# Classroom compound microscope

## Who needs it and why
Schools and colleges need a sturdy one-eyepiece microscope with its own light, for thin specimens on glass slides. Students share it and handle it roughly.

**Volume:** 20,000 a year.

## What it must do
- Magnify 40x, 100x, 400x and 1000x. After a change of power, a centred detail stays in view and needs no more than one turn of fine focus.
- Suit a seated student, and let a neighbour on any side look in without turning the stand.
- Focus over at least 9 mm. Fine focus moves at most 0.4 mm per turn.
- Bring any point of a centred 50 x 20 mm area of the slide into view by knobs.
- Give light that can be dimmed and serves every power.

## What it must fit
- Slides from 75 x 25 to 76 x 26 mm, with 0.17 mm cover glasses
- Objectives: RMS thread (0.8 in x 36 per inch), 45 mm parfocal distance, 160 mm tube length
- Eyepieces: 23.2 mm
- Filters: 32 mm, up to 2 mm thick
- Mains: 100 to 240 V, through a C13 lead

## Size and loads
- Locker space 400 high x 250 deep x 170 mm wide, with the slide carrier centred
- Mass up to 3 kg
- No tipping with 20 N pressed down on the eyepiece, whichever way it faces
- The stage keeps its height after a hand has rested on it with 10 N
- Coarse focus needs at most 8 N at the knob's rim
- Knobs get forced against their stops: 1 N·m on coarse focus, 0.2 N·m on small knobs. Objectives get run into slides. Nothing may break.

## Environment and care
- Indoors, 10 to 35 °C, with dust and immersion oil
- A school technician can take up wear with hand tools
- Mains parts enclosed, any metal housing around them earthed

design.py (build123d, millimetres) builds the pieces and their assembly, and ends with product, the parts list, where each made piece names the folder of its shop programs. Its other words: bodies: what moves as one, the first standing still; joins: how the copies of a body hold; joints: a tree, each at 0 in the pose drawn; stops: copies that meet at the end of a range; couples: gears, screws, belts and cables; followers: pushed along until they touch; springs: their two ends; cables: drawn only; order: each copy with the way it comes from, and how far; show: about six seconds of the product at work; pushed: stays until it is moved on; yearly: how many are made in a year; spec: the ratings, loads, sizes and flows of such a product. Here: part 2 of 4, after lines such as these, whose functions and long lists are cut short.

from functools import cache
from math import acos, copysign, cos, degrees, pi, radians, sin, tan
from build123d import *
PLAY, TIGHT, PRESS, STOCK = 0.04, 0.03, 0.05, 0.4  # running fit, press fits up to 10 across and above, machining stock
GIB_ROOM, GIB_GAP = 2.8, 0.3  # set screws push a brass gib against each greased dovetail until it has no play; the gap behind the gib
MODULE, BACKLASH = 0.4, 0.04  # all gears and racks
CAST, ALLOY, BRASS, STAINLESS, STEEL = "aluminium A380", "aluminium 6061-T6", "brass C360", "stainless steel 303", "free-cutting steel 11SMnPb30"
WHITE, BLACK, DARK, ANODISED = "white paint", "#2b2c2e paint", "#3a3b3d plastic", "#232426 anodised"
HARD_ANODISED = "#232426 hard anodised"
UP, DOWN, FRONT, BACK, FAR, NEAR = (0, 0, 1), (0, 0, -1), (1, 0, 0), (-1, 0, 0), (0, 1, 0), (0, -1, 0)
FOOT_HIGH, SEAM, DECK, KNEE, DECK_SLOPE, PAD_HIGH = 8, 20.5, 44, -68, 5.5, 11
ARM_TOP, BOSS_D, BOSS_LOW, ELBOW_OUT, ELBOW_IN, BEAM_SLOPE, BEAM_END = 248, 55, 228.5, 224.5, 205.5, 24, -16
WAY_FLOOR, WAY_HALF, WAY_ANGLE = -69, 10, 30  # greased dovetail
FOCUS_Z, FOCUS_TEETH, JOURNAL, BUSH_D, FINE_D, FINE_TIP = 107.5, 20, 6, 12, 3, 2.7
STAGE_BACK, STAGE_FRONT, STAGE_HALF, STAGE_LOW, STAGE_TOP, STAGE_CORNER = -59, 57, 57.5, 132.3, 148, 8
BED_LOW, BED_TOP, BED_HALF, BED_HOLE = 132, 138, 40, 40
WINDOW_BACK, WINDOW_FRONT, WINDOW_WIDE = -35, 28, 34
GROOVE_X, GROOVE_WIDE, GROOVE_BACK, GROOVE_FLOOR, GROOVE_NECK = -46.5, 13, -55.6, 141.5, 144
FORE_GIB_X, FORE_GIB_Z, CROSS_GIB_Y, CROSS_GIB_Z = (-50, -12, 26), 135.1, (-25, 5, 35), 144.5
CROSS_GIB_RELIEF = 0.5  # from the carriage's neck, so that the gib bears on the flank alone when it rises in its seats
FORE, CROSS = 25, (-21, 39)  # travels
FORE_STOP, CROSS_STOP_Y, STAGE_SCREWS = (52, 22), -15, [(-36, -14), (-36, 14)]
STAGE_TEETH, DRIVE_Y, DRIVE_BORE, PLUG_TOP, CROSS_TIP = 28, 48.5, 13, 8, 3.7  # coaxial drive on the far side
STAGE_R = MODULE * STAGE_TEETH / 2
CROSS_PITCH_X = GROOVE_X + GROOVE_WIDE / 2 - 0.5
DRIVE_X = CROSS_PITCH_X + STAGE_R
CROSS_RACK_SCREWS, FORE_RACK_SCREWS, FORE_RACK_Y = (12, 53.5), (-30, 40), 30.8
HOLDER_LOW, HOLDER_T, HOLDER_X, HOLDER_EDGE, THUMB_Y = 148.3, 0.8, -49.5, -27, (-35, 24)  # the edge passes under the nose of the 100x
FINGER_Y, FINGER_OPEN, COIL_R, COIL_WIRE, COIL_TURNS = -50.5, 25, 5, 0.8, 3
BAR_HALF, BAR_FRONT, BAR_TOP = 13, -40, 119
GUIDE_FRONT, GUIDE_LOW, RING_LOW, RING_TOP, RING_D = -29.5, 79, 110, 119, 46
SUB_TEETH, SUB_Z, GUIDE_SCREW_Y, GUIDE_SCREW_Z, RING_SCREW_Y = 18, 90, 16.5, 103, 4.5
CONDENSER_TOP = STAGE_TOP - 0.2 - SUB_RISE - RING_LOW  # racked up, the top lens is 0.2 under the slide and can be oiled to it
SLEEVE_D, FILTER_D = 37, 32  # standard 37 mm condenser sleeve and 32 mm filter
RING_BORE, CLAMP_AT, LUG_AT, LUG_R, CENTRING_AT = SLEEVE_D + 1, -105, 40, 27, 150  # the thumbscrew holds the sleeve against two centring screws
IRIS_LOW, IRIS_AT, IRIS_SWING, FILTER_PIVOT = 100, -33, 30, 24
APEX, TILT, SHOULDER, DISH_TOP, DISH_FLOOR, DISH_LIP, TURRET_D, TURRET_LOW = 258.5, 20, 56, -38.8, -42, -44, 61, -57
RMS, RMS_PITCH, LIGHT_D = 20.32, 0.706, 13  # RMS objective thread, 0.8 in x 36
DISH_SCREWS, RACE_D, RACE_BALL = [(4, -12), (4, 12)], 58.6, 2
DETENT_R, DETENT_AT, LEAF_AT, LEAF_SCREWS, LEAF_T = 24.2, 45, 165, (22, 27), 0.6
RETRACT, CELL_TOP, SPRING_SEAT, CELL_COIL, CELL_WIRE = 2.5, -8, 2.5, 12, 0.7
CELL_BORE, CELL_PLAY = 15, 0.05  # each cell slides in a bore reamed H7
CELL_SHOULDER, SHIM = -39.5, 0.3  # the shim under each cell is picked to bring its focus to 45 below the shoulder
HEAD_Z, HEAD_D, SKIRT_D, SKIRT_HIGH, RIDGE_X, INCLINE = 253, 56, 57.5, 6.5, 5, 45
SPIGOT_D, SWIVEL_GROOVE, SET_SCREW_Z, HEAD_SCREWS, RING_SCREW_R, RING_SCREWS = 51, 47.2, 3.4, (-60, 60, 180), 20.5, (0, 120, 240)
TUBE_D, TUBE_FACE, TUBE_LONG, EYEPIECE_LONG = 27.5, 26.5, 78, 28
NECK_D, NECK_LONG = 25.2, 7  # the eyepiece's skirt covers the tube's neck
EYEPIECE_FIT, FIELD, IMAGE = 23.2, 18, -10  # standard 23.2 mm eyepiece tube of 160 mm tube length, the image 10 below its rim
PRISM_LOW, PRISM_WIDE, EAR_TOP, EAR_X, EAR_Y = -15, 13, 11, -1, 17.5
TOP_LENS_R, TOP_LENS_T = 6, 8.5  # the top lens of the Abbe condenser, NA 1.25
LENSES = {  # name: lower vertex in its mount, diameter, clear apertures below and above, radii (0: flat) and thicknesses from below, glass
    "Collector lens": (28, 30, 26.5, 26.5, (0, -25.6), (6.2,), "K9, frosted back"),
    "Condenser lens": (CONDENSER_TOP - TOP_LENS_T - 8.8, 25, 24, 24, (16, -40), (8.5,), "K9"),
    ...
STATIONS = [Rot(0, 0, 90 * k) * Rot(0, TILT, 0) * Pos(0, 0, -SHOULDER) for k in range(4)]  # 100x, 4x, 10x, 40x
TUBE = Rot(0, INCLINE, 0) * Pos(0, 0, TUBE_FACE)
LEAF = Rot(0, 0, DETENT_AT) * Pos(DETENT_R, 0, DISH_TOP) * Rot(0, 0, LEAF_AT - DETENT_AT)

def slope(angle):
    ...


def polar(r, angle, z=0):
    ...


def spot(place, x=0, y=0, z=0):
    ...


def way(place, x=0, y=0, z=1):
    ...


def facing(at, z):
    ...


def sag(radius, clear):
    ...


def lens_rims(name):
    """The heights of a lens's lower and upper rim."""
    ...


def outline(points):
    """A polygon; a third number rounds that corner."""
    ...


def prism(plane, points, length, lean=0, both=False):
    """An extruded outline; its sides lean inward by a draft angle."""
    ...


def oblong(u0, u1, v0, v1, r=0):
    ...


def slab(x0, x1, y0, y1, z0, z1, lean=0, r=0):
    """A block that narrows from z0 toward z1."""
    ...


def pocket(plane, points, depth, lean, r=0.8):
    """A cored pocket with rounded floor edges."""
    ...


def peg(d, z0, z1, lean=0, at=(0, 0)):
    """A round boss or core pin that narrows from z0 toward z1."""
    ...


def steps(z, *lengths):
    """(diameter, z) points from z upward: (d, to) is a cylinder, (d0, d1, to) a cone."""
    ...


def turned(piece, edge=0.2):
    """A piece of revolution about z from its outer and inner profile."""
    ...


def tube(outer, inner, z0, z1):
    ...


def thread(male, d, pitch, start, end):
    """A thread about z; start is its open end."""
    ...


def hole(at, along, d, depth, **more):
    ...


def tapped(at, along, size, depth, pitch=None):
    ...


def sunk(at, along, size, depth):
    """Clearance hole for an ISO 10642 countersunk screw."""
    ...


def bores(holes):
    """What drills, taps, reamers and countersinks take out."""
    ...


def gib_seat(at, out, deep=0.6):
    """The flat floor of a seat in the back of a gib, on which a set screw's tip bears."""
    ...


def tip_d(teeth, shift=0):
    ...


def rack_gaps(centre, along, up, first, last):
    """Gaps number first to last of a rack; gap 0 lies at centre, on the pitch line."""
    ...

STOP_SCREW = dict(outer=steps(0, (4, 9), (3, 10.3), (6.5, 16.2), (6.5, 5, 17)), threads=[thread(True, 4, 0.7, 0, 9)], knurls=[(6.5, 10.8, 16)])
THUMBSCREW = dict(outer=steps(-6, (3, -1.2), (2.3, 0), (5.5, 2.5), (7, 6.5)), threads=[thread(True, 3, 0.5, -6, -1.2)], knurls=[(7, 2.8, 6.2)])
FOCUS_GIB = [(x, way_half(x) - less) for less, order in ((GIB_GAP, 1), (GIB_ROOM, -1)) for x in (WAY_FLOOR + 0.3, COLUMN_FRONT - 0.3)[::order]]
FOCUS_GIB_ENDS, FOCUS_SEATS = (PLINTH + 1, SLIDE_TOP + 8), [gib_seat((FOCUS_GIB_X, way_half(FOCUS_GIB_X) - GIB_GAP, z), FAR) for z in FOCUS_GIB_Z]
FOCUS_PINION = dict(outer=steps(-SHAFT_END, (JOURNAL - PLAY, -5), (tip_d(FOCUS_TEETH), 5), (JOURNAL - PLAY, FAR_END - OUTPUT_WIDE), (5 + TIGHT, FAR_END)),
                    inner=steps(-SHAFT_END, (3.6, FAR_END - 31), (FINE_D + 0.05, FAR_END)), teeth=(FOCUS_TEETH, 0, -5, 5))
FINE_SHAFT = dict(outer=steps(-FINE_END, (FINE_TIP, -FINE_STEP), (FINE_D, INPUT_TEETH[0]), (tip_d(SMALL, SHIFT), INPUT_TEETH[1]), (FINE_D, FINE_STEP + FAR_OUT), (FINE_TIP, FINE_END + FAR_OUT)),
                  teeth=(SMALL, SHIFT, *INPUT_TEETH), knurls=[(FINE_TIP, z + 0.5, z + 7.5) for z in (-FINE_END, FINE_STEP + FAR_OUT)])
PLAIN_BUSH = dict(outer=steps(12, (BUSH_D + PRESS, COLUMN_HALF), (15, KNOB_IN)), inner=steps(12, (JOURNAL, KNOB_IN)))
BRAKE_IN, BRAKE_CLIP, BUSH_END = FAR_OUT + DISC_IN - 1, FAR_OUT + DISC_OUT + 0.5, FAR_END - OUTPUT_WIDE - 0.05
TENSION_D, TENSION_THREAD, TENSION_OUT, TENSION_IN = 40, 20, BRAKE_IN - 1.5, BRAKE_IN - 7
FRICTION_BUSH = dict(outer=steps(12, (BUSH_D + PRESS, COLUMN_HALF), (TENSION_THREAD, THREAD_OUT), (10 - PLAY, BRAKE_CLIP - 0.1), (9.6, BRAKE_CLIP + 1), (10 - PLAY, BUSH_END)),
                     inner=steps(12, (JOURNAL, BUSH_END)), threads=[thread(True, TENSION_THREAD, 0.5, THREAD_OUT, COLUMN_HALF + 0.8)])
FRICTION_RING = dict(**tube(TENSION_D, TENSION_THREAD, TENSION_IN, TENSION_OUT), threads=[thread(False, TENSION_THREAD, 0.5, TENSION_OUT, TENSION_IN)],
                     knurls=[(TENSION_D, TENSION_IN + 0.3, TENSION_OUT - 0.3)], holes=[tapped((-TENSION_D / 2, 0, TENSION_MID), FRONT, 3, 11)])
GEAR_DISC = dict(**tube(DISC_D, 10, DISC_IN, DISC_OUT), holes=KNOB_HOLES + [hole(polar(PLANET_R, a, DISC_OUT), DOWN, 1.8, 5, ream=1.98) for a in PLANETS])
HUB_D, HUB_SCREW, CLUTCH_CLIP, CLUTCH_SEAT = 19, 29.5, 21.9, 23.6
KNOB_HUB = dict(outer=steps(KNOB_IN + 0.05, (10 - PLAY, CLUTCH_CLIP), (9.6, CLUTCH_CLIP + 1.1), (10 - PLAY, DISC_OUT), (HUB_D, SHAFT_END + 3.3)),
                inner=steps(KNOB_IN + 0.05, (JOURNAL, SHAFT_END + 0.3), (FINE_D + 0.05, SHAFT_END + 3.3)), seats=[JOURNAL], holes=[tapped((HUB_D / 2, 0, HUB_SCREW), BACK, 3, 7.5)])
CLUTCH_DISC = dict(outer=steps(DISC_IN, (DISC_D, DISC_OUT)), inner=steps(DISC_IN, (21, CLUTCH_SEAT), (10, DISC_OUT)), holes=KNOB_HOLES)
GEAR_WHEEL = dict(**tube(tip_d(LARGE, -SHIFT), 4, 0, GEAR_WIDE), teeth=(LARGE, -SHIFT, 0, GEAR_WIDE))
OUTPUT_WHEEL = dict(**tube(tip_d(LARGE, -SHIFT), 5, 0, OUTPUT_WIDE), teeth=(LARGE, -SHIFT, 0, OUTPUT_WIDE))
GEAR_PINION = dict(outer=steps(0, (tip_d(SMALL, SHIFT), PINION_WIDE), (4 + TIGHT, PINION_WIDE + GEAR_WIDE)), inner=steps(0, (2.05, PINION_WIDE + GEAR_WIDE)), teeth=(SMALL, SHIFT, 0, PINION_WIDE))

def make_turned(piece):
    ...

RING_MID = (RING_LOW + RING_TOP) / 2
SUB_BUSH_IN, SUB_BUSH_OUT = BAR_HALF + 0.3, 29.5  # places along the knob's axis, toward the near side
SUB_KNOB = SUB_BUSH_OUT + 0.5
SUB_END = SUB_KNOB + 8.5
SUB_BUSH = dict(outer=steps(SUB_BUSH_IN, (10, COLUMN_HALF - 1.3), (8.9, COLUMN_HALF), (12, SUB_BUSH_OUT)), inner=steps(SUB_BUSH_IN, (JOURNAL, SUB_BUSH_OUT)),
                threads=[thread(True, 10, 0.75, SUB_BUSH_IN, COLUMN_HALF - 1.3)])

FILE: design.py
SUB_PINION = dict(outer=steps(-19.5, (JOURNAL - PLAY, -8), (tip_d(SUB_TEETH), SUB_BUSH_IN), (JOURNAL - PLAY, SUB_END)), teeth=(SUB_TEETH, 0, -8, SUB_BUSH_IN),
                  holes=[tapped((0, 0, SUB_END), DOWN, 3, 5.5)])
SUB_FLAT = (2.3, SUB_KNOB - 0.3)  # from the axis, and where it begins


def make_condenser_pinion():
    with BuildPart() as pinion:
        add(make_turned(SUB_PINION))
        add(slab(-5, 5, SUB_FLAT[0], 5, SUB_FLAT[1], SUB_END + 1), mode=Mode.SUBTRACT)
    return pinion.part

RING_HOLES = [*[tapped((BAR_FRONT, side * RING_SCREW_Y, RING_MID), FRONT, 3, 6) for side in (-1, 1)],
              *[tapped(polar(r, a, RING_MID), polar(-1, a), 3, r - 17) for r, a in ((RING_D / 2, CLAMP_AT), (LUG_R, LUG_AT), (RING_D / 2, CENTRING_AT))]]


def ring_casting():
    with BuildPart() as ring:
        add([peg(RING_D + 0.3, RING_LOW - STOCK, RING_TOP, 2), slab(BAR_FRONT - 0.7, -18, -9, 9, RING_LOW - STOCK, RING_TOP, 2),
             Rot(0, 0, LUG_AT) * slab(18, LUG_R + 0.2, -4, 4, RING_LOW - STOCK, RING_TOP, 2, 1.5)])
        add(peg(RING_BORE - 0.6, RING_LOW - STOCK, RING_TOP, 3), mode=Mode.SUBTRACT)
        add([pocket(Plane.XY.offset(RING_LOW - STOCK), oblong(*p), 6.4, 4) for p in ((-31.5, -23.5, -5.5, 5.5, 2), (-38, -28, -1.8, 1.8, 1.5))], mode=Mode.SUBTRACT)
    return ring.part


def make_condenser_ring():
    with BuildPart() as ring:
        add(ring_casting())
        add(slab(BAR_FRONT, 40, -40, 40, RING_LOW, 130), mode=Mode.INTERSECT)
        add([peg(RING_BORE, 100, 130), *bores(RING_HOLES)], mode=Mode.SUBTRACT)
    return ring.part


CONDENSER_CELL = dict(outer=steps(-5, (44, 0), (SLEEVE_D - PLAY, 18.5), (SLEEVE_D - PLAY, 27, 20.3), (27, 18.6, 25.7), (18.6, 14, CONDENSER_TOP - 0.1)),
                      inner=steps(-5, (33, -1), (32.25, 0.5), (30, 16.5), (25, lens_rims("Condenser lens")[1]), (24, 13, CONDENSER_TOP - 1.9), (12.08, 11.22, CONDENSER_TOP - 0.1)),
                      threads=[thread(False, 33, 0.75, -5, -1)])
FILTER_LOW, FILTER_SEAT, FILTER_HIGH, FILTER_RING, FILTER_OPEN = -3.5, -2.3, 3.4, 37, 110  # it takes filters to 2.2 thick, and swings them clear of the iris
FILTER_PIN = (-7.5, ((FILTER_RING / 2 + 1) ** 2 - 7.5 ** 2) ** 0.5)
FILTER_TAIL = FILTER_PIVOT - FILTER_PIN[1] - 1


def make_filter_holder():
    with BuildPart() as holder:
        with BuildSketch(Plane.XY.offset(FILTER_LOW)):
            Circle(FILTER_RING / 2)
            with Locations((0, FILTER_PIVOT)):
                Circle(5)
                Rectangle(10, FILTER_PIVOT - FILTER_D / 2, align=(Align.CENTER, Align.MAX))
                add(outline([(-FILTER_TAIL, 0), (5, 0), (5, 10, 1), (-FILTER_TAIL, 10, 1)]), rotation=90 - FILTER_OPEN)  # meets the stop pin when open
            with Locations((FILTER_RING / 2, 0)):
                SlotOverall(9, 4)
        extrude(amount=FILTER_HIGH)
        add([peg(FILTER_D - 6, -4, 0), peg(FILTER_D + 0.3, FILTER_SEAT, 0), peg(4.2, -4, 0, 0, (0, FILTER_PIVOT))], mode=Mode.SUBTRACT)
    return holder.part


# Stage

def bed_half(z):
    return BED_HALF - (BED_TOP - z) * slope(WAY_ANGLE)


BED_HOLES = [*[tapped((x, y, BED_LOW), UP, 4, 8) for x, y in STAGE_SCREWS], *[tapped((x, FORE_RACK_Y, BED_LOW), UP, 3, 7.5) for x in FORE_RACK_SCREWS],
             tapped((*FORE_STOP, BED_LOW - 2.5), UP, 3, 10.5)]


FORE_GIB = [(bed_half(z) - less, z) for less, order in ((GIB_GAP, 1), (GIB_ROOM, -1)) for z in (STAGE_LOW + 0.1, BED_TOP - 0.2)[::order]]
FORE_GIB_ENDS, FORE_SEATS = (STAGE_BACK + 1, STAGE_FRONT - 1), [gib_seat((x, bed_half(FORE_GIB_Z) - GIB_GAP, FORE_GIB_Z), FAR) for x in FORE_GIB_X]


def bed_blank(stock):
    land, boss = BED_TOP - 0.6, slab(34, STAGE_FRONT - 0.3, 12.5, 27, BED_LOW, BED_LOW - 2.5, 3, 2)
    near, far = [[(bed_half(min(z, land)) - less + stock, z) for z in (BED_LOW, land, BED_TOP + stock)] for less in (0, GIB_ROOM)]
    with BuildPart() as bed:
        add(prism(Plane.YZ, far + [(-y, z) for y, z in near[::-1]], 70, both=True))
        add(slab(STAGE_BACK + 0.5, STAGE_FRONT, -50, 50, BED_TOP + STOCK, BED_LOW, 2), mode=Mode.INTERSECT)
        add(boss)
        add([peg(BED_HOLE + 1, BED_TOP + STOCK, BED_LOW - 1, 4), pocket(Plane.XY.offset(BED_TOP + STOCK), oblong(35, 48.5, 14.5, 25, 2), -5, 5)], mode=Mode.SUBTRACT)
    return bed.part


def make_stage_bed():
    with BuildPart() as bed:
        add(bed_blank(0))
        add(bores(BED_HOLES), mode=Mode.SUBTRACT)
    return bed.part


RELIEF, SKIN, SIDE_POCKET, DRIVE_PAD = BED_TOP + 0.8, STAGE_TOP - 3, 42.5, STAGE_HALF + 2.5


def stage_room():
    """The channel and pockets under the stage plate."""
    edge, far, lug = BED_HALF - 4.2, BED_HALF - 5, FORE_STOP[0] - 1.5 - FORE
    with BuildPart() as room:
        add(pocket(Plane.XY.offset(RELIEF), [(WINDOW_BACK, -edge, 2), (FORE_STOP[0] + 1.5, -edge, 2), (FORE_STOP[0] + 1.5, far, 2), (lug, far, 2), (lug, 20), (lug - 3, 20),
                                           (lug - 3, far, 2), (WINDOW_BACK, far, 2)], SKIN - RELIEF, 4))
        add(prism(Plane.YZ, [(-edge - 0.5, 125), (edge + 0.5, 125), (edge, BED_TOP - STOCK), (far + 0.1, BED_TOP - STOCK), (far, RELIEF), (-edge, RELIEF)], 90, both=True))
        add(peg(29, RELIEF - 0.5, SKIN - 1.5, 45, (-FORE, 0)))  # room for the raised condenser
        for side, deep_from, shallow_to in ((-1, WINDOW_BACK, -38.5), (1, DRIVE_X + 8.5, DRIVE_X - 9.5)):
            span = sorted((side * SIDE_POCKET, side * (STAGE_HALF - 3)))
            add(pocket(Plane.XY.offset(STAGE_LOW), oblong(deep_from, 53.5, *span, 1.5), SKIN - STAGE_LOW, 3))
            add(pocket(Plane.XY.offset(STAGE_LOW), oblong(-55.5, shallow_to, *span, 2), RELIEF - STAGE_LOW, 4))
        add(peg(DRIVE_BORE - 0.6, STAGE_LOW, STAGE_TOP - 3, 5, (DRIVE_X, DRIVE_Y)))
    return room.part


def stage_casting():
    plan = [(STAGE_BACK, -STAGE_HALF, 1), (STAGE_FRONT, -STAGE_HALF, STAGE_CORNER), (STAGE_FRONT, STAGE_HALF, STAGE_CORNER), (STAGE_BACK, STAGE_HALF, 1)]
    with BuildPart() as stage:
        add(prism(Plane.XY.offset(STAGE_LOW), plan, STAGE_TOP + STOCK - STAGE_LOW, 1.2))
        add(slab(DRIVE_X - 5, DRIVE_X + 5, STAGE_HALF - 2.5, DRIVE_PAD, STAGE_LOW, STAGE_LOW + PLUG_TOP, 2, 1.5))  # for the drive post's screw
        add(stage_room(), mode=Mode.SUBTRACT)
        add(slab(WINDOW_BACK - 0.3, WINDOW_FRONT, -WINDOW_WIDE / 2, WINDOW_WIDE / 2, STAGE_TOP + STOCK, SKIN - 0.5, 6, WINDOW_WIDE / 2 - 1), mode=Mode.SUBTRACT)
        add(pocket(Plane.XY.offset(STAGE_TOP + STOCK), oblong(GROOVE_BACK + 0.3, GROOVE_X + 6.2, -70, 70), GROOVE_FLOOR - STAGE_TOP, 4), mode=Mode.SUBTRACT)
    return stage.part


GROOVE_FRONT = GROOVE_X + GROOVE_WIDE / 2
GROOVE_FOOT = GROOVE_FRONT + (GROOVE_NECK - GROOVE_FLOOR) * slope(WAY_ANGLE)
GROOVE = [(GROOVE_BACK, HOLDER_LOW), (GROOVE_BACK, GROOVE_FLOOR), (GROOVE_FOOT, GROOVE_FLOOR), (GROOVE_FRONT, GROOVE_NECK), (GROOVE_FRONT, HOLDER_LOW)]
CROSS_SLOT = (CROSS_STOP_Y + CROSS[0] + 0.5, CROSS_STOP_Y + CROSS[1] - 0.5)
DRIVE_TOP, POST_SCREW_Z = STAGE_TOP - 1.2, PLUG_TOP / 2
STAGE_HOLES = [*[h for x in FORE_GIB_X for h in (hole((x, STAGE_HALF, FORE_GIB_Z), NEAR, 3.4, 5), tapped((x, SIDE_POCKET, FORE_GIB_Z), NEAR, 3, 6.5))],
               *[tapped((STAGE_BACK, y, CROSS_GIB_Z), FRONT, 3, 4.5) for y in CROSS_GIB_Y], tapped((DRIVE_X, DRIVE_PAD, STAGE_LOW + POST_SCREW_Z), NEAR, 3, 6.5)]


def make_stage_plate():
    channel = [(side * bed_half(z), z) for side, z in ((1, 130), (1, BED_TOP), (-1, BED_TOP), (-1, 130))]
    with BuildPart() as stage:
        add(stage_casting())
        add(slab(-70, 70, -70, 70, STAGE_TOP, 150), mode=Mode.SUBTRACT)
        add(prism(Plane.YZ, channel, 70, both=True), mode=Mode.SUBTRACT)
        add(prism(Plane.XZ, GROOVE, 70, both=True), mode=Mode.SUBTRACT)
        add([peg(d, 130, top, 0, (DRIVE_X, DRIVE_Y)) for d, top in ((DRIVE_BORE, STAGE_LOW + PLUG_TOP), (DRIVE_BORE - 0.6, DRIVE_TOP))], mode=Mode.SUBTRACT)
        add(bores(STAGE_HOLES), mode=Mode.SUBTRACT)
        with BuildSketch(Plane.XY.offset(BED_TOP)):  # its ends stop the carriage
            SlotCenterPoint((GROOVE_X, sum(CROSS_SLOT) / 2), (GROOVE_X, CROSS_SLOT[1]), 4)
        extrude(amount=5, mode=Mode.SUBTRACT)
    return stage.part


CROSS_RACK_LOW, CROSS_RACK_BACK = HOLDER_LOW - 4, CROSS_PITCH_X + MODULE - 6
CROSS_RACK = ((CROSS_PITCH_X, DRIVE_Y, CROSS_RACK_LOW + 2), FAR, FRONT, -34, 19)
CROSS_RACK_ENDS = (DRIVE_Y - 34.5 * pi * MODULE, DRIVE_Y + 19.5 * pi * MODULE)
CROSS_RACK_HOLES = [sunk((CROSS_RACK_BACK + 2.55, y, HOLDER_LOW), DOWN, 2, 5) for y in CROSS_RACK_SCREWS]
FORE_RACK = ((DRIVE_X, DRIVE_Y - STAGE_R, BED_LOW - 1.5), FRONT, FAR, -4, 24)

FORE_RACK_ENDS = (DRIVE_X - 4.5 * pi * MODULE, STAGE_FRONT - 0.5)
FORE_RACK_HOLES = [hole((x, FORE_RACK_Y, BED_LOW), DOWN, 3.4, 4) for x in FORE_RACK_SCREWS]
CARRIAGE_FLANKS = {-1: (GROOVE_X - 5.5, GROOVE_NECK + 1), 1: (GROOVE_FRONT - 0.3, GROOVE_NECK + 0.3 / slope(WAY_ANGLE))}  # where the back and the front flank end in the neck
CARRIAGE_HOLES = [*[tapped((HOLDER_X, y, HOLDER_LOW), DOWN, 3, 8) for y in (FINGER_Y, *THUMB_Y)], tapped((GROOVE_X, CROSS_STOP_Y, GROOVE_FLOOR), UP, 3, 8),
                  *[tapped((CROSS_RACK_BACK + 2.55, y, CROSS_RACK_LOW), DOWN, 2, 4) for y in CROSS_RACK_SCREWS]]

def flank_x(side, z):
    neck, waist = CARRIAGE_FLANKS[side]
    return neck + side * max(waist - z, 0) * slope(WAY_ANGLE)


def carriage_section(stock=0):
    land, points = GROOVE_FLOOR + 0.4, []
    for side, (neck, waist) in CARRIAGE_FLANKS.items():
        flank = [(flank_x(side, land), GROOVE_FLOOR - stock), (flank_x(side, land), land), (flank_x(side, land) + side * stock, land), (neck + side * stock, waist), (neck, waist), (neck, HOLDER_LOW)]
        points += list(dict.fromkeys(flank))[::side]
    return points


CROSS_GIB_BACK, CROSS_GIB_WAIST = GROOVE_BACK + GIB_GAP, CARRIAGE_FLANKS[-1][1] - CROSS_GIB_RELIEF / slope(WAY_ANGLE)
CROSS_GIB = [(GROOVE_FLOOR + 0.1, CROSS_GIB_BACK), (STAGE_TOP - 0.1, CROSS_GIB_BACK), *[(z, flank_x(-1, min(z, CROSS_GIB_WAIST))) for z in (STAGE_TOP - 0.1, CROSS_GIB_WAIST, GROOVE_FLOOR + 0.1)]]
CROSS_GIB_ENDS, CROSS_SEATS = (0.5 - STAGE_HALF, STAGE_HALF - 0.5), [gib_seat((CROSS_GIB_BACK, y, CROSS_GIB_Z), BACK, 0.8) for y in CROSS_GIB_Y]
GIBS = {"Focus gib": (Plane.XY, FOCUS_GIB, FOCUS_GIB_ENDS, FOCUS_SEATS), "Fore gib": (Plane.YZ, FORE_GIB, FORE_GIB_ENDS, FORE_SEATS),
        "Cross gib": (Plane.ZX, CROSS_GIB, CROSS_GIB_ENDS, CROSS_SEATS)}


def make_carriage():
    with BuildPart() as carriage:
        add(prism(Plane.XZ, carriage_section(), STAGE_HALF - 0.5, both=True))
        add(slab(CROSS_RACK_BACK, -30, CROSS_RACK_ENDS[0] - 4, 70, CROSS_RACK_LOW, 150, r=3), mode=Mode.SUBTRACT)
        add(bores(CARRIAGE_HOLES), mode=Mode.SUBTRACT)
    return carriage.part


def make_cross_rack():
    with BuildPart() as rack:
        add(slab(CROSS_RACK_BACK, CROSS_PITCH_X + MODULE, *CROSS_RACK_ENDS, CROSS_RACK_LOW, HOLDER_LOW))
        add(rack_gaps(*CROSS_RACK) + bores(CROSS_RACK_HOLES), mode=Mode.SUBTRACT)
    return rack.part


def make_fore_rack():
    tips = DRIVE_Y - STAGE_R + MODULE
    with BuildPart() as rack:
        add(slab(*FORE_RACK_ENDS, tips - 16, tips, BED_LOW - 3, BED_LOW))
        add(rack_gaps(*FORE_RACK) + bores(FORE_RACK_HOLES), mode=Mode.SUBTRACT)
    return rack.part


# Coaxial stage drive; its places count up from the stage's underside
SLEEVE_LOW, POST_LOW, CROSS_TOP, PLUG_GROOVE = -27.5, -31, 14.2, 11.8
CLIP_TOP = SLEEVE_LOW - 0.6
PLUG_D = DRIVE_BORE - TIGHT  # it slips in against the step of its bore, and a set screw in its groove holds it
DRIVE_POST = dict(outer=steps(POST_LOW, (8 - PLAY, CLIP_TOP - 0.75), (6, CLIP_TOP), (8 - PLAY, 0), (PLUG_D, POST_SCREW_Z - 1.6), (PLUG_GROOVE, POST_SCREW_Z + 1.6), (PLUG_D, PLUG_TOP)),
                  inner=steps(POST_LOW, (4.05, PLUG_TOP)))
FORE_PINION = dict(outer=steps(SLEEVE_LOW, (10, -3.5), (tip_d(STAGE_TEETH), 0)), inner=steps(SLEEVE_LOW, (8, 0)), teeth=(STAGE_TEETH, 0, -3.5, 0), knurls=[(10, SLEEVE_LOW + 1, SLEEVE_LOW + 11)])
CROSS_PINION = dict(outer=steps(PLUG_TOP, (6.5, CROSS_TOP - 2), (tip_d(STAGE_TEETH), CROSS_TOP)), inner=steps(PLUG_TOP, (4 - TIGHT, CROSS_TOP)), teeth=(STAGE_TEETH, 0, CROSS_TOP - 2, CROSS_TOP))
CROSS_SHAFT = dict(outer=steps(POST_LOW - 14, (CROSS_TIP, POST_LOW - 4), (4, CROSS_TOP)),  # its knurled tip passes through the post
                   knurls=[(CROSS_TIP, POST_LOW - 13.5, POST_LOW - 5), (4, PLUG_TOP + 0.5, CROSS_TOP - 0.5)])

# Slide holder, for 76 x 26 slides; its places count from the finger's pivot
FINGER_STOP = 0.9 * cos(radians(FINGER_OPEN)) + 10.4 * sin(radians(FINGER_OPEN)) + 0.6
SLIDE_EDGE, SLIDE_END = HOLDER_EDGE - HOLDER_X, 79.5  # the corner between them is relieved
HOLDER_OUTLINE = [(-5, 8.7, 1), (-1.5, 8.7, 0.6), (-1.5, 11.8, 0.6), (FINGER_STOP, 11.8, 0.6), (FINGER_STOP, 8.7, 0.6), (SLIDE_EDGE, 8.7, 1), (SLIDE_EDGE, SLIDE_END - 4, 1),
                  (SLIDE_EDGE - 1.5, SLIDE_END - 2.5, 1), (SLIDE_EDGE - 1.5, SLIDE_END, 1), (47, SLIDE_END, 1), (47, 85, 2), (16, 95, 3), (-5, 95, 2)]
HOLDER_HOLES = [(3.4, 0, y - FINGER_Y) for y in THUMB_Y]
# The ramp meets the slide's free corner. An ISO 8037-1 slide, 75 x 25 to 76 x 26, holds the finger 3 to 5 degrees off its stop
RAMP = [(SLIDE_EDGE + 27, 9.5, 3), (SLIDE_EDGE + 18, 0.5, 3)]  # at 45 degrees
FINGER_OUTLINE = [(-8, -8, 7.5), (10, -8, 20), (20, -4.5, 20), (48, -4.5, 40), (77, 12.5, 1.2), (75, 15.5, 1.2), *RAMP, (14, 2.5, 12), (6, 7.5, 3),
                  (1.5, 7.5, 0.6), (1.5, 11, 0.6), (-1.5, 11, 0.6), (-1.5, 7.5, 0.6), (-8, 7.5, 5.5)]
LEG_BEND = 1
FINGER_HOLES = [(5.2, 0, 0), (1.2, -COIL_R, LEG_BEND)]
COIL_LOW = HOLDER_T + 0.9
COIL_TOP = COIL_LOW + COIL_TURNS * (COIL_WIRE + 0.05)
CAP_SEAT, CAP_TOP = 5, 7
CAP_LOW = HOLDER_T + 0.3  # the rim stands clear of the finger, which the wave washer holds down
FINGER_CAP = dict(outer=steps(CAP_LOW, (17, CAP_TOP - 2), (17, 14, CAP_TOP - 0.5), (14, 8, CAP_TOP)), holes=[hole((-COIL_R, -LEG_BEND, CAP_TOP), DOWN, 1.4, 3)], edge=0.1,
                  inner=steps(CAP_LOW, (15.2, HOLDER_T + 0.6), (12, CAP_SEAT), (3.4, CAP_TOP - 1.66), (3.4, 6.72, CAP_TOP)))  # the screw lies flush


def make_blank(points, holes, thickness):
    with BuildPart() as blank:
        with BuildSketch():
            add(outline(points))
            for d, x, y in holes:
                with Locations((x, y)):
                    Circle(d / 2, mode=Mode.SUBTRACT)
        extrude(amount=thickness)
    return blank.part


def make_finger_spring():
    r = COIL_WIRE / 2
    with BuildPart() as spring:
        add(turned(tube(2 * (COIL_R + r), 2 * (COIL_R - r), COIL_LOW - r, COIL_TOP + r), 0))
        add([peg(COIL_WIRE, 0.2, COIL_LOW, 0, (-COIL_R, LEG_BEND)), peg(COIL_WIRE, COIL_TOP, CAP_TOP - 0.6, 0, (-COIL_R, -LEG_BEND))])
    return spring.part


# Nosepiece and objectives. The stud's washer draws the turret's flat race onto a ring of balls under the dish's floor, which holds it square;
# its reamed bore runs on the stud, which centres it

SPIGOT_TOP = DISH_FLOOR + 9
DISH = dict(outer=steps(DISH_LIP, (TURRET_D, DISH_TOP - 0.8), (TURRET_D, TURRET_D - 1.6, DISH_TOP), (9 - PLAY, SPIGOT_TOP)),
            inner=steps(DISH_LIP, (RACE_D, DISH_FLOOR), (6, SPIGOT_TOP)), threads=[thread(False, 6, 1, DISH_FLOOR, SPIGOT_TOP)],
            holes=[*[sunk((x, y, DISH_FLOOR), UP, 3, 4) for x, y in DISH_SCREWS], *[tapped(spot(LEAF, x), DOWN, 2, 4.2) for x in LEAF_SCREWS],
                   hole(spot(LEAF), DOWN, 5.8, 4), hole(((DISH_TOP + DISH_FLOOR) / 2 * slope(TILT), 0, DISH_TOP), DOWN, LIGHT_D + 2, 4)])
TURRET_TOP, FLANGE_TOP, RACE_R, RACE_Z = DISH_FLOOR - 0.3, DISH_LIP - 0.2, (RACE_D - RACE_BALL) / 2, DISH_FLOOR - RACE_BALL / 2
RACE_FLAT, RACE_GAP, STUD_D = DISH_FLOOR - RACE_BALL, 0.1, 8  # the cone inside the race stands clear of the balls and only keeps them in their track
RACE_CONE = [2 * (RACE_R + RACE_Z - z) - (RACE_BALL + 2 * RACE_GAP) * 2 ** 0.5 for z in (RACE_FLAT, TURRET_TOP)]
TURRET = dict(outer=steps(TURRET_LOW, (19.5, 58, -49.5), (58, TURRET_D, -48), (TURRET_D, FLANGE_TOP), (RACE_D - 0.4, RACE_D - 0.8, RACE_FLAT), (*RACE_CONE, TURRET_TOP)),
              inner=steps(TURRET_LOW, (STUD_D, TURRET_TOP)), knurls=[(TURRET_D, -47.8, DISH_LIP - 0.5)])
SEAT_D, THREAD_DEEP, BORE_DEEP = 24, 5, 6.1
# The click: a ball, welded into a hole in the leaf, drops into radial V notches between the sockets.
# It lifts the leaf, drawn flat as made, by 0.5 (4 N) and between notches by 1.25
BALL_D, NOTCH_ROOT, NOTCH_ENDS, NOTCHES = 5, TURRET_TOP - 1.8, (DETENT_R - 1, DETENT_R + 1), [DETENT_AT + 90 * k for k in range(4)]
BALL_Z = NOTCH_ROOT + BALL_D / 2 ** 0.5
LEAF_OUTLINE, LEAF_HOLES = oblong(-3, LEAF_SCREWS[1] + 3, -3, 3, 1.5), [(2.2, x, 0) for x in (0, *LEAF_SCREWS)]


def make_turret():
    with BuildPart() as notch:
        add(prism(Plane.YZ.offset(NOTCH_ENDS[0]), [(0, NOTCH_ROOT), (2, NOTCH_ROOT + 2), (-2, NOTCH_ROOT + 2)], NOTCH_ENDS[1] - NOTCH_ENDS[0]))
        with Locations(*[(r, 0, NOTCH_ROOT + 1) for r in NOTCH_ENDS]):
            Cone(0, 2, 2, rotation=(0, 0, 90))
    with BuildPart() as turret:
        add(make_turned(TURRET))
        add([Rot(0, 0, a) * notch.part for a in NOTCHES], mode=Mode.SUBTRACT)
        socket = turned(dict(outer=steps(-4, (SEAT_D, 0), (RMS, THREAD_DEEP), (RMS - RMS_PITCH, BORE_DEEP), (LIGHT_D, 18))), 0)
        for station in STATIONS:
            add(station * socket, mode=Mode.SUBTRACT)
    return turret.part


MOUNT_LOW = -12.5
OBJECTIVE_MOUNT = dict(outer=steps(MOUNT_LOW, (22.5, -10), (23.5, -4), (22, 0), (19.2, 1.2), (RMS, 4.2)),
                       inner=steps(MOUNT_LOW, (18, -7), (17.5, CELL_TOP + RETRACT), (13, SPRING_SEAT), (9, 4.2)),
                       threads=[thread(True, RMS, RMS_PITCH, 4.2, 1.2), thread(False, 18, 0.5, MOUNT_LOW, -7)], knurls=[(23.5, -9.7, -4.3)])


def reamed_seats(low, bore, lenses, top):
    """A bore with a reamed seat for each lens, square down to the shoulder that places it; the last seat ends at top."""
    seats = [LENSES[name][1] for name in lenses]
    return dict(inner=steps(low, *zip([bore, *seats], [*[lens_rims(name)[0] for name in lenses], top])), seats=seats)


def barrel(low, outer, nose=(), **inside):
    return dict(outer=steps(low, *outer, (17.2, MOUNT_LOW + 1.2), (18, CELL_TOP), *nose), threads=[thread(True, 18, 0.5, CELL_TOP, MOUNT_LOW + 1.2)], **inside)


def lens_cell(tip, nose, front, lenses):
    """The last lens has 0.1 of play: pushed through three holes, it trims out the others' centring error before its cement sets."""
    seats = reamed_seats(front[-1][1], front[-1][0], lenses, -30)
    inner = [*front[:-1], *seats["inner"][:-2], *steps(seats["inner"][-2][1], (seats["seats"][-1] + 0.1, -30), (10, CELL_TOP))]
    return dict(outer=steps(tip, (nose, -44.3), (nose, 12.8, -42.7), (12.8, CELL_SHOULDER), (CELL_BORE - CELL_PLAY, CELL_TOP)), inner=inner, seats=[front[0][0], *seats["seats"][:-1]], edge=0,
                holes=[hole(polar(7.5, a, sum(lens_rims(lenses[-1])) / 2), polar(-1, a), 1.5, 4.5) for a in (0, 120, 240)])


OIL_GLASS, DRY_GLASS, LOW_GLASS = ("Oil front lens", "Second lens", "Oil small doublet", "Oil rear doublet"), ("Dry front lens", "Dry second lens", "Small doublet"), ("Middle doublet", "Rear doublet")
SHORT_BARREL = barrel(-25, [(19, MOUNT_LOW)], [(12.6, -4)], **reamed_seats(-25, 8.2, ["Scanning doublet"], -4))
MIDDLE_BARREL = barrel(-37, [(12, 16, -35.5), (19, -29), (20, MOUNT_LOW)], **reamed_seats(-37, 6.2, LOW_GLASS, CELL_TOP))
LONG_BARREL = barrel(-41, [(19, -34), (20, MOUNT_LOW)], inner=steps(-41, (13, CELL_SHOULDER - SHIM), (CELL_BORE, CELL_TOP)), seats=[CELL_BORE])
OIL_TIP, OIL_SHOULDER, DRY_TIP = -44.7, lens_rims("Oil front lens")[1], -44.5  # the 100x front lens lies just inside the tip, against a shoulder; the 40x one behind a lip
OIL_CELL = lens_cell(OIL_TIP, 4.6, [*steps(OIL_TIP, (LENSES["Oil front lens"][1], OIL_SHOULDER)), (2.9, OIL_SHOULDER)], OIL_GLASS[1:])
DRY_CELL = lens_cell(DRY_TIP, 5.4, [(2, DRY_TIP)], DRY_GLASS)

# Head, prism and eyepiece

SWIVEL_RING = dict(outer=steps(ARM_TOP - HEAD_Z, (HEAD_D, 0), (SPIGOT_D - 0.1, SET_SCREW_Z - 2), (SWIVEL_GROOVE, SET_SCREW_Z + 1.55), (SPIGOT_D - 0.1, 6)),
                   inner=steps(ARM_TOP - HEAD_Z, (32, 6)), holes=[sunk(polar(RING_SCREW_R, a, 6), DOWN, 3, 12) for a in RING_SCREWS])
HEAD_HOLES = [*[tapped(polar(SKIRT_D / 2, a, SET_SCREW_Z), polar(-1, a), 3, 4.5) for a in HEAD_SCREWS],
              *[tapped((EAR_X, side * EAR_Y, EAR_TOP), UP, 3, 7) for side in (-1, 1)], tapped(spot(TUBE), way(TUBE, z=-1), 22, 6.6, 0.75)]


def head_form(profile, front, back):
    """A round cap under a roof of two slopes, which lie front and back below the outside."""
    ridge = (RIDGE_X, 0, TUBE_FACE * 2 ** 0.5 - RIDGE_X)
    with BuildPart() as form:
        add(turned(dict(outer=profile), 0))
        split(bisect_by=Plane(TUBE).offset(-front), keep=Keep.BOTTOM)
        split(bisect_by=Plane(Pos(ridge) * Rot(0, -INCLINE / 2, 0)).offset(-back), keep=Keep.BOTTOM)
    return form.part


def head_room():
    with BuildPart() as room:
        add(head_form(steps(-STOCK, (SPIGOT_D - 0.6, 48.4, 24.5), (48.4, 32, 32.7)), 5, 3))
        for side in (-1, 1):
            add([peg(7, EAR_TOP - STOCK, 35, -2.5, (EAR_X, side * EAR_Y)), slab(EAR_X - 2, EAR_X + 2, side * 23 - 4, side * 23 + 4, 35, EAR_TOP + 1, 2.5)], mode=Mode.SUBTRACT)
    return room.part


def head_casting():
    with BuildPart() as head:
        add(head_form(steps(-STOCK, (SKIRT_D + 0.2, SKIRT_D - 0.2, SKIRT_HIGH), (HEAD_D, HEAD_D - 1, 26), (HEAD_D - 1, 39, 34)), -STOCK, 0))
        add(head_room(), mode=Mode.SUBTRACT)
    return head.part


def make_head():
    with BuildPart() as head:
        add(head_casting())
        split(bisect_by=Plane(TUBE), keep=Keep.BOTTOM)
        add([peg(9, EAR_TOP - 1, EAR_TOP, 0, (EAR_X, side * EAR_Y)) for side in (-1, 1)], mode=Mode.SUBTRACT)
        add([peg(70, -2, 0), peg(SPIGOT_D, -1, SKIRT_HIGH), *bores(HEAD_HOLES)], mode=Mode.SUBTRACT)
    return head.part


def seat_section():
    """The upper and the lower face of the stirrup that hangs the prism into the swivel ring."""
    upper = [(PRISM_WIDE / 2 + 0.1, PRISM_LOW), (PRISM_WIDE / 2 + 0.9, EAR_TOP), (21, EAR_TOP)]
    lower = [(PRISM_WIDE / 2 + 2.1, PRISM_LOW - 2), (PRISM_WIDE / 2 + 2.9, EAR_TOP - 2), (21, EAR_TOP - 2)]
    return [[(-y, z) for y, z in half[::-1]] + half for half in (upper, lower)]


def make_prism_seat():
    upper, lower = seat_section()
    with BuildPart() as seat:
        add(prism(Plane.YZ, upper + lower[::-1], 12, both=True))
        add(slab(-9.5, 9, -30, 30, EAR_TOP, PRISM_LOW - 3, 1), mode=Mode.INTERSECT)
        add([slab(x, x + 1.6, -PRISM_WIDE / 2 - 1, PRISM_WIDE / 2 + 1, PRISM_LOW, PRISM_LOW + 1, 4) for x in (-7.8, 6.55)])  # these place the prism fore and aft
        add([peg(11.2, PRISM_LOW, PRISM_LOW - 2, 4), *[peg(3.6, EAR_TOP, EAR_TOP - 2, 4, (EAR_X, side * EAR_Y)) for side in (-1, 1)]], mode=Mode.SUBTRACT)
    return seat.part


EYETUBE = dict(outer=steps(-5, (22, -1.3), (20.8, 0), (TUBE_D, TUBE_LONG - NECK_LONG), (NECK_D, TUBE_LONG)), inner=steps(-5, (19, 51), (EYEPIECE_FIT, TUBE_LONG)),
               threads=[thread(True, 22, 0.75, -5, -1.3)], holes=[tapped((0, TUBE_D / 2, TUBE_LONG - 13), NEAR, 2, 3.2)])
# The 10x eyepiece; its places count from the tube's rim. The field stop's barrel fits the tube and clamps lenses and spacer
(FIELD_LOW, SPACER_LOW), (SPACER_TOP, EYE_LIP) = lens_rims("Field lens"), lens_rims("Eye lens")
EYEPIECE = dict(outer=steps(0.1 - NECK_LONG, (TUBE_D, EYEPIECE_LONG - 0.6), (TUBE_D, TUBE_D - 1.2, EYEPIECE_LONG)), threads=[thread(False, 22.5, 0.5, 0, FIELD_LOW + 0.8)],
                inner=steps(0.1 - NECK_LONG, (NECK_D + 0.2, 0), (22.5, FIELD_LOW + 0.8), (22, EYE_LIP), (18.4, EYEPIECE_LONG - 2), (21, EYEPIECE_LONG)))

FIELD_STOP = dict(outer=steps(-20, (EYEPIECE_FIT - PLAY, -0.3), (21.7, 0.9), (22.5, FIELD_LOW)), threads=[thread(True, 22.5, 0.5, FIELD_LOW, 0.9)],
                  inner=steps(-20, (20.2, IMAGE - 0.5), (FIELD, IMAGE + 0.5), (20.2, FIELD_LOW)), edge=0.1)
EYEPIECE_SPACER = tube(21.9, 20.2, SPACER_LOW, SPACER_TOP)

ROUND = {  # name: profile, material, finish
    "Stop screw": (STOP_SCREW, BRASS, "chrome"), "Thumbscrew": (THUMBSCREW, BRASS, "chrome"),
    "Focus pinion": (FOCUS_PINION, STAINLESS, "bright steel"), "Fine shaft": (FINE_SHAFT, "bolt steel 23MnB4", "blackened steel"),
    "Plain bush": (PLAIN_BUSH, BRASS, "brass"), "Friction bush": (FRICTION_BUSH, BRASS, "brass"), "Friction ring": (FRICTION_RING, ALLOY, ANODISED),
    "Gear disc": (GEAR_DISC, STEEL, "nickel"), "Knob hub": (KNOB_HUB, BRASS, "brass"), "Clutch disc": (CLUTCH_DISC, STEEL, "nickel"),
    "Gear wheel": (GEAR_WHEEL, BRASS, "brass"), "Output wheel": (OUTPUT_WHEEL, BRASS, "brass"),
    "Gear pinion": (GEAR_PINION, BRASS, "brass"),
    "Condenser bush": (SUB_BUSH, BRASS, "chrome"), "Condenser cell": (CONDENSER_CELL, ALLOY, ANODISED),
    "Drive post": (DRIVE_POST, ALLOY, ANODISED), "Fore pinion": (FORE_PINION, BRASS, "brass"),
    "Cross pinion": (CROSS_PINION, BRASS, "brass"), "Cross shaft": (CROSS_SHAFT, STAINLESS, "bright steel"),
    "Finger cap": (FINGER_CAP, BRASS, "chrome"), "Nosepiece dish": (DISH, ALLOY, ANODISED),
    "Objective mount": (OBJECTIVE_MOUNT, BRASS, "chrome"), "Short barrel": (SHORT_BARREL, BRASS, "chrome"),
    "Middle barrel": (MIDDLE_BARREL, BRASS, "chrome"), "Long barrel": (LONG_BARREL, BRASS, "chrome"),
    "Oil cell": (OIL_CELL, BRASS, "nickel"), "Dry cell": (DRY_CELL, BRASS, "nickel"),
    "Swivel ring": (SWIVEL_RING, ALLOY, HARD_ANODISED), "Eyetube": (EYETUBE, ALLOY, ANODISED),
    "Eyepiece barrel": (EYEPIECE, ALLOY, ANODISED), "Field stop": (FIELD_STOP, ALLOY, ANODISED),
    "Eyepiece spacer": (EYEPIECE_SPACER, ALLOY, ANODISED)}


# Bought parts

def make_lens(z, d, below, above, radii, thick, _):
    """A lens with flat rims. Those of the objectives are edged 0.02 under their seats; a doublet is drawn as one solid"""
    r, top = d / 2 - (0.01 if d <= 10 else PLAY), z + sum(thick)
    rims = [(below / 2, z + sag(radii[0], below)), (above / 2, top + sag(radii[-1], above))]
    with BuildPart() as lens:
        with BuildSketch(Plane.XZ):
            with BuildLine():
                Polyline(rims[0], (r, rims[0][1]), (r, rims[1][1]), rims[1])
                for vertex, edge in zip((z, top), rims):
                    TangentArc((0, vertex), edge, tangent=(1, 0)) if vertex != edge[1] else Line((0, vertex), edge)
                Line((0, z), (0, top))
            make_face()
        revolve(axis=Axis.Z)
    return lens.part


def make_top_lens():
    with BuildPart() as lens:
        with Locations((0, 0, CONDENSER_TOP - TOP_LENS_T + TOP_LENS_R)):
            Sphere(TOP_LENS_R)
        split(bisect_by=Plane.XY.offset(CONDENSER_TOP), keep=Keep.BOTTOM)
    return lens.part


def make_prism():  # two reflections tilt the beam by 45 degrees
    return prism(Plane.XZ, [(-5.8, PRISM_LOW), (6.5, PRISM_LOW), (-10.5, 2), (-12.85, 2)], PRISM_WIDE / 2, both=True)


SCREWS = {  # name: kind, size, length
    "Foot screw": ("ISO7045", 3, 20), "Arm screw": ("ISO4762", 4, 10), "Stage screw": ("ISO4762", 4, 10), "Pad screw": ("TAPPING", 2.9, 13), "Supply screw": ("TAPPING", 2.9, 9.5),
    "Board screw": ("ISO7045", 3, 8), "Earth screw": ("ISO7045", 3, 6), "Cover screw": ("ISO7045", 3, 8), "Plate screw": ("ISO4762", 2.5, 10), "Rack screw": ("ISO10642", 3, 16),
    "Bracket screw": ("ISO10642", 4, 20), "Knob screw": ("ISO7045", 3, 20), "Hub screw": ("ISO4026", 3, 6), "Guide screw": ("ISO4762", 3, 25), "Ring screw": ("ISO10642", 3, 12),
    "Centring screw": ("ISO4026", 3, 8), "Fore rack screw": ("ISO7045", 3, 8), "Fore stop": ("ISO4026", 3, 10), "Cross stop": ("ISO4026", 3, 8),
    "Cross rack screw": ("ISO10642", 2, 6), "Cap screw": ("ISO10642", 3, 12), "Dish screw": ("ISO10642", 3, 8), "Leaf screw": ("ISO7045", 2, 3), "Swivel screw": ("ISO10642", 3, 16),
    "Lamp screw": ("ISO7045", 2, 6), "Seat screw": ("ISO7045", 3, 8), "Eyepiece screw": ("ISO4026", 2, 2),
    "Gib screw": ("ISO4026", 3, 8), "Cross gib screw": ("ISO4026", 3, 4), "Post screw": ("ISO4026", 3, 5)}


def make_screw(kind, d, length):
    head = {"ISO7045": [(1.87 * d, 0.35 * d), (1.87 * d, 1.07 * d, 0.8 * d)], "TAPPING": [(5.5, 1.2), (5.5, 3.6, 2.4)], "ISO4762": [(int(3 * d + 2) / 2, d)]}.get(kind, [])
    shank = [(d, -0.62 * d), (d, 2.24 * d, 0)] if kind == "ISO10642" else [(d, 0)]
    tip = (0.6, d, 2.3 - length) if kind == "TAPPING" else (0.77 * d, d, 0.12 * d - length)
    with BuildPart() as screw:
        add(turned(dict(outer=steps(-length, tip, *shank, *head)), 0))
        with BuildSketch(screw.faces().sort_by(Axis.Z)[-1]):
            if kind in ("ISO7045", "TAPPING"):
                Rectangle(d, 0.22 * d)
                Rectangle(0.22 * d, d)
            else:
                RegularPolygon({"ISO4026": 0.28, "ISO10642": 0.36, "ISO4762": 0.45}[kind] * d, 6)
        extrude(amount=-0.44 * d, mode=Mode.SUBTRACT)
    return screw.part


def make_slotted_screw(d, long, shoulder, shoulder_long, head, high):
    """Its head bears on z = 0."""
    shank = [(d, -shoulder_long), (shoulder - PLAY, 0)] if shoulder else [(d, 0)]
    with BuildPart() as screw:
        add(turned(dict(outer=steps(-shoulder_long - long, *shank, (head, high)))))
        add(slab(-head, head, -0.45, 0.45, high / 2, high), mode=Mode.SUBTRACT)
    return screw.part


def make_head_screw():
    """Its nylon tip ends on z = 0."""
    return Pos(0, 0, 5) * make_screw("ISO4026", 3, 4.25) - make_head_screw_tip()


def make_head_screw_tip():
    return peg(1.5, 0, 1.55)


def make_ring(outer, inner, high):
    return turned(tube(outer, inner, 0, high), 0)


SPRING_WASHERS = {  # name: shaft, outside, strip, newtons as fitted; three waves from 8 up, below that one bow; those to 16 across are 1 high when free
    "Tension washer": (20, 28, 0.3, 40), "Drag washer": (3, 7, 0.08, 2), "Condenser washer": (6, 12, 0.25, 20), "Filter washer": (4, 9, 0.15, 9),
    "Fore washer": (8, 14, 0.15, 25), "Cross washer": (4, 9, 0.15, 9), "Turret washer": (STUD_D, 14, 0.18, 40), "Finger washer": (11, 15, 0.1, 3)}
PLAIN_WASHERS = {"Friction washer": (30, 20.2, 1, "nylon"), "Thrust washer": (16, 10.2, 0.5, "nylon"), "Turret glide": (14, 8.2, 0.5, "ptfe"), "Parfocal shim": (14.9, 13, SHIM, "brass")}


def make_washer(name, high):
    shaft, outer, _, _ = SPRING_WASHERS[name]
    return make_ring(outer, shaft + 0.2, high)


def make_tension_washer():  # as it is fitted
    shaft, outer, strip, _ = SPRING_WASHERS["Tension washer"]
    wave = (BRAKE_IN - TENSION_OUT - strip) / 2
    rims = [Spline([polar(d / 2, a, wave * (1 + cos(radians(3 * a)))) for a in range(0, 360, 10)], periodic=True).edge() for d in (shaft + 0.2, outer)]
    with BuildPart() as washer:
        add(Solid.extrude(Face.make_surface_from_curves(*rims), (0, 0, strip)))
    return washer.part


def make_clutch_spring():  # a disc spring, 1.15 high when free, as it is fitted
    high = CLUTCH_SEAT - CLUTCH_CLIP - 1
    with BuildPart() as spring:
        with BuildSketch(Plane.XZ):
            Polygon((5.1, 0), (10, high - 0.5), (10, high), (5.1, 0.5), align=None)
        revolve(axis=Axis.Z)
    return spring.part


def make_nut():
    with BuildPart() as nut:
        with BuildSketch():
            RegularPolygon(3.5, 6, major_radius=False)
            Circle(2, mode=Mode.SUBTRACT)
        extrude(amount=3.2)
    return nut.part


def make_race_balls():
    return Torus(RACE_R, RACE_BALL / 2)


def make_clip():
    return make_ring(12, 6, 0.7) - prism(Plane.XY, [(0, -2.6), (7, -3.5), (7, 3.5), (0, 2.6)], 1)


def make_circlip():  # DIN 471 10 x 1
    with BuildPart() as clip:
        with BuildSketch():
            with Locations((0, 0.35)):
                Circle(6.25)
            add(outline(oblong(-4.2, 4.2, -9, -3)))
            Circle(8.1, mode=Mode.INTERSECT)
            Circle(4.8, mode=Mode.SUBTRACT)
            add(outline(oblong(-1.2, 1.2, -9, 0)), mode=Mode.SUBTRACT)
            with Locations((-2.7, -6), (2.7, -6)):
                Circle(0.75, mode=Mode.SUBTRACT)
        extrude(amount=1)
    return clip.part


def make_foot():
    return turned(dict(outer=steps(-FOOT_HIGH, (11, 12.8, 1 - FOOT_HIGH), (12.8, 15, 0)), inner=steps(-FOOT_HIGH, (6.8, -2.2), (3.3, 0))), 0)


def iris_lever(swing, gap):
    return [turned(tube(30 + 2 * gap, 26 - 2 * gap, 1.5 - gap, 3 + gap), 0)] + [Rot(0, 0, IRIS_AT + a) * slab(14, 29, -1.5, 1.5, 1.5 - gap, 3 + gap) for a in swing]


def make_iris_housing():
    with BuildPart() as iris:
        add(turned(dict(outer=steps(0, (44, 5), (33, 8.5)), inner=steps(0, (25, 3.5), (14, 4), (25, 8.5))), 0))
        add(slab(-4, 4, 20, FILTER_PIVOT + 4, 0, 5, r=2))
        add(iris_lever((-IRIS_SWING, IRIS_SWING), 0.05), mode=Mode.SUBTRACT)
        add(prism(Plane.XY.offset(1.45), [polar(r, IRIS_AT + a)[:2] for r, a in ((14, -IRIS_SWING), (30, -IRIS_SWING), (30, IRIS_SWING), (14, IRIS_SWING))], 1.6), mode=Mode.SUBTRACT)
        add(peg(3, 0, 5, 0, (0, FILTER_PIVOT)), mode=Mode.SUBTRACT)
        add(peg(2, FILTER_LOW + 0.5, 0, 0, FILTER_PIN))
    return iris.part


def make_iris_lever():
    with BuildPart() as lever:
        add(iris_lever([0], 0))
        add(Rot(0, 0, IRIS_AT) * slab(26, 30, -1.5, 1.5, 0.5, 5.5, r=1))
    return lever.part


INLET_TABS, SWITCH_TABS = [(-7, 3, -32), (7, 3, -32), (0, 7, -32)], [(0, 0, -20), (7, 0, -20)]
SUPPLY_PINS = [(x, y, 11) for x in (-24.5, 24.5) for y in (-4, 4)]
DIMMER_LUGS = [(x, -17.5, -3.55) for x in (-5, 0, 5)]


def make_inlet():
    with BuildPart() as inlet:
        add([slab(-15.5, 15.5, -18, 18, 0, 3, r=2), slab(-13.55, 13.55, -15.8, 15.8, 0, -24, r=2.3)])
        add(prism(Plane.XY.offset(3), [(-12.3, -3.3), (12.3, -3.3), (12.3, 8.3), (7.3, 13.3), (-7.3, 13.3), (-12.3, 8.3)], -16.5), mode=Mode.SUBTRACT)
        add(slab(-12, 12, -14.2, -6.2, 3, 2.5), mode=Mode.SUBTRACT)  # fuse drawer
        for x, y, z in INLET_TABS:
            add([slab(x - 1, x + 1, y - 2, y + 2, -14, 1.5), slab(x - 0.4, x + 0.4, y - 3.15, y + 3.15, -24, z)])
        add([prism(Plane.XZ, [(side * 13.3, -3.1), (side * 14.6, -3.1), (side * 13.3, -7)], 4, both=True) for side in (-1, 1)])
    return inlet.part


def make_switch_housing():
    with BuildPart() as housing:
        add([slab(-10.5, 10.5, -7.5, 7.5, 0, 2, r=1), slab(-9.45, 9.45, -6.35, 6.35, 0, -12.5)])
        add([prism(Plane.XZ, [(side * 9.4, -2.1), (side * 10.2, -2.1), (side * 9.4, -8)], 3, both=True) for side in (-1, 1)])
        add([slab(x - 0.4, x + 0.4, -2.4, 2.4, -12.5, z) for x, _, z in SWITCH_TABS])
        add([slab(-8.45, 8.45, -5.65, 5.65, 2, -4.5), facing((0, -6.1, 1), FAR) * peg(1.3, 0, 12.2)], mode=Mode.SUBTRACT)
    return housing.part


def make_switch_rocker():
    with BuildPart() as rocker:
        add(prism(Plane.XZ, [(-7.8, 2.7), (0, 1.3), (7.8, 2.7), (7.8, -2), (-7.8, -2)], 5.5, both=True))
        add(facing((0, -6.05, 0), FAR) * peg(1.2, 0, 12.1))
    return rocker.part


def make_dimmer_body():
    with BuildPart() as body:
        add([peg(16.5, -8.5, 0), peg(7, 0, 7), slab(-7, 7, -12.5, 0, -3.3, -1.9), slab(7.35, 8.25, -1.2, 1.2, -0.5, 1.5)])
        add([slab(x - 1.1, x + 1.1, y, 0, -3.8, -3.3) for x, y, _ in DIMMER_LUGS])
        add(peg(6.1, -1.5, 8), mode=Mode.SUBTRACT)
    return body.part


def make_dimmer_shaft():
    with BuildPart() as shaft:
        add(peg(6, -1.4, 15))
        with Locations((0, 0, 11.5)):
            Box(1, 10, 7, mode=Mode.SUBTRACT)  # the split lets the knob spring on
            with PolarLocations(3, 18, 10):
                Box(0.5, 0.4, 7, mode=Mode.SUBTRACT)
    return shaft.part


def make_dimmer_nut():  # with its washer, which lies on z = 2
    with BuildPart() as nut:
        add(peg(11.6, 2, 2.5))
        with BuildSketch(Plane.XY.offset(2.5)):
            RegularPolygon(5, 6, major_radius=False)
        extrude(amount=2)
        Hole(3.53)
    return nut.part
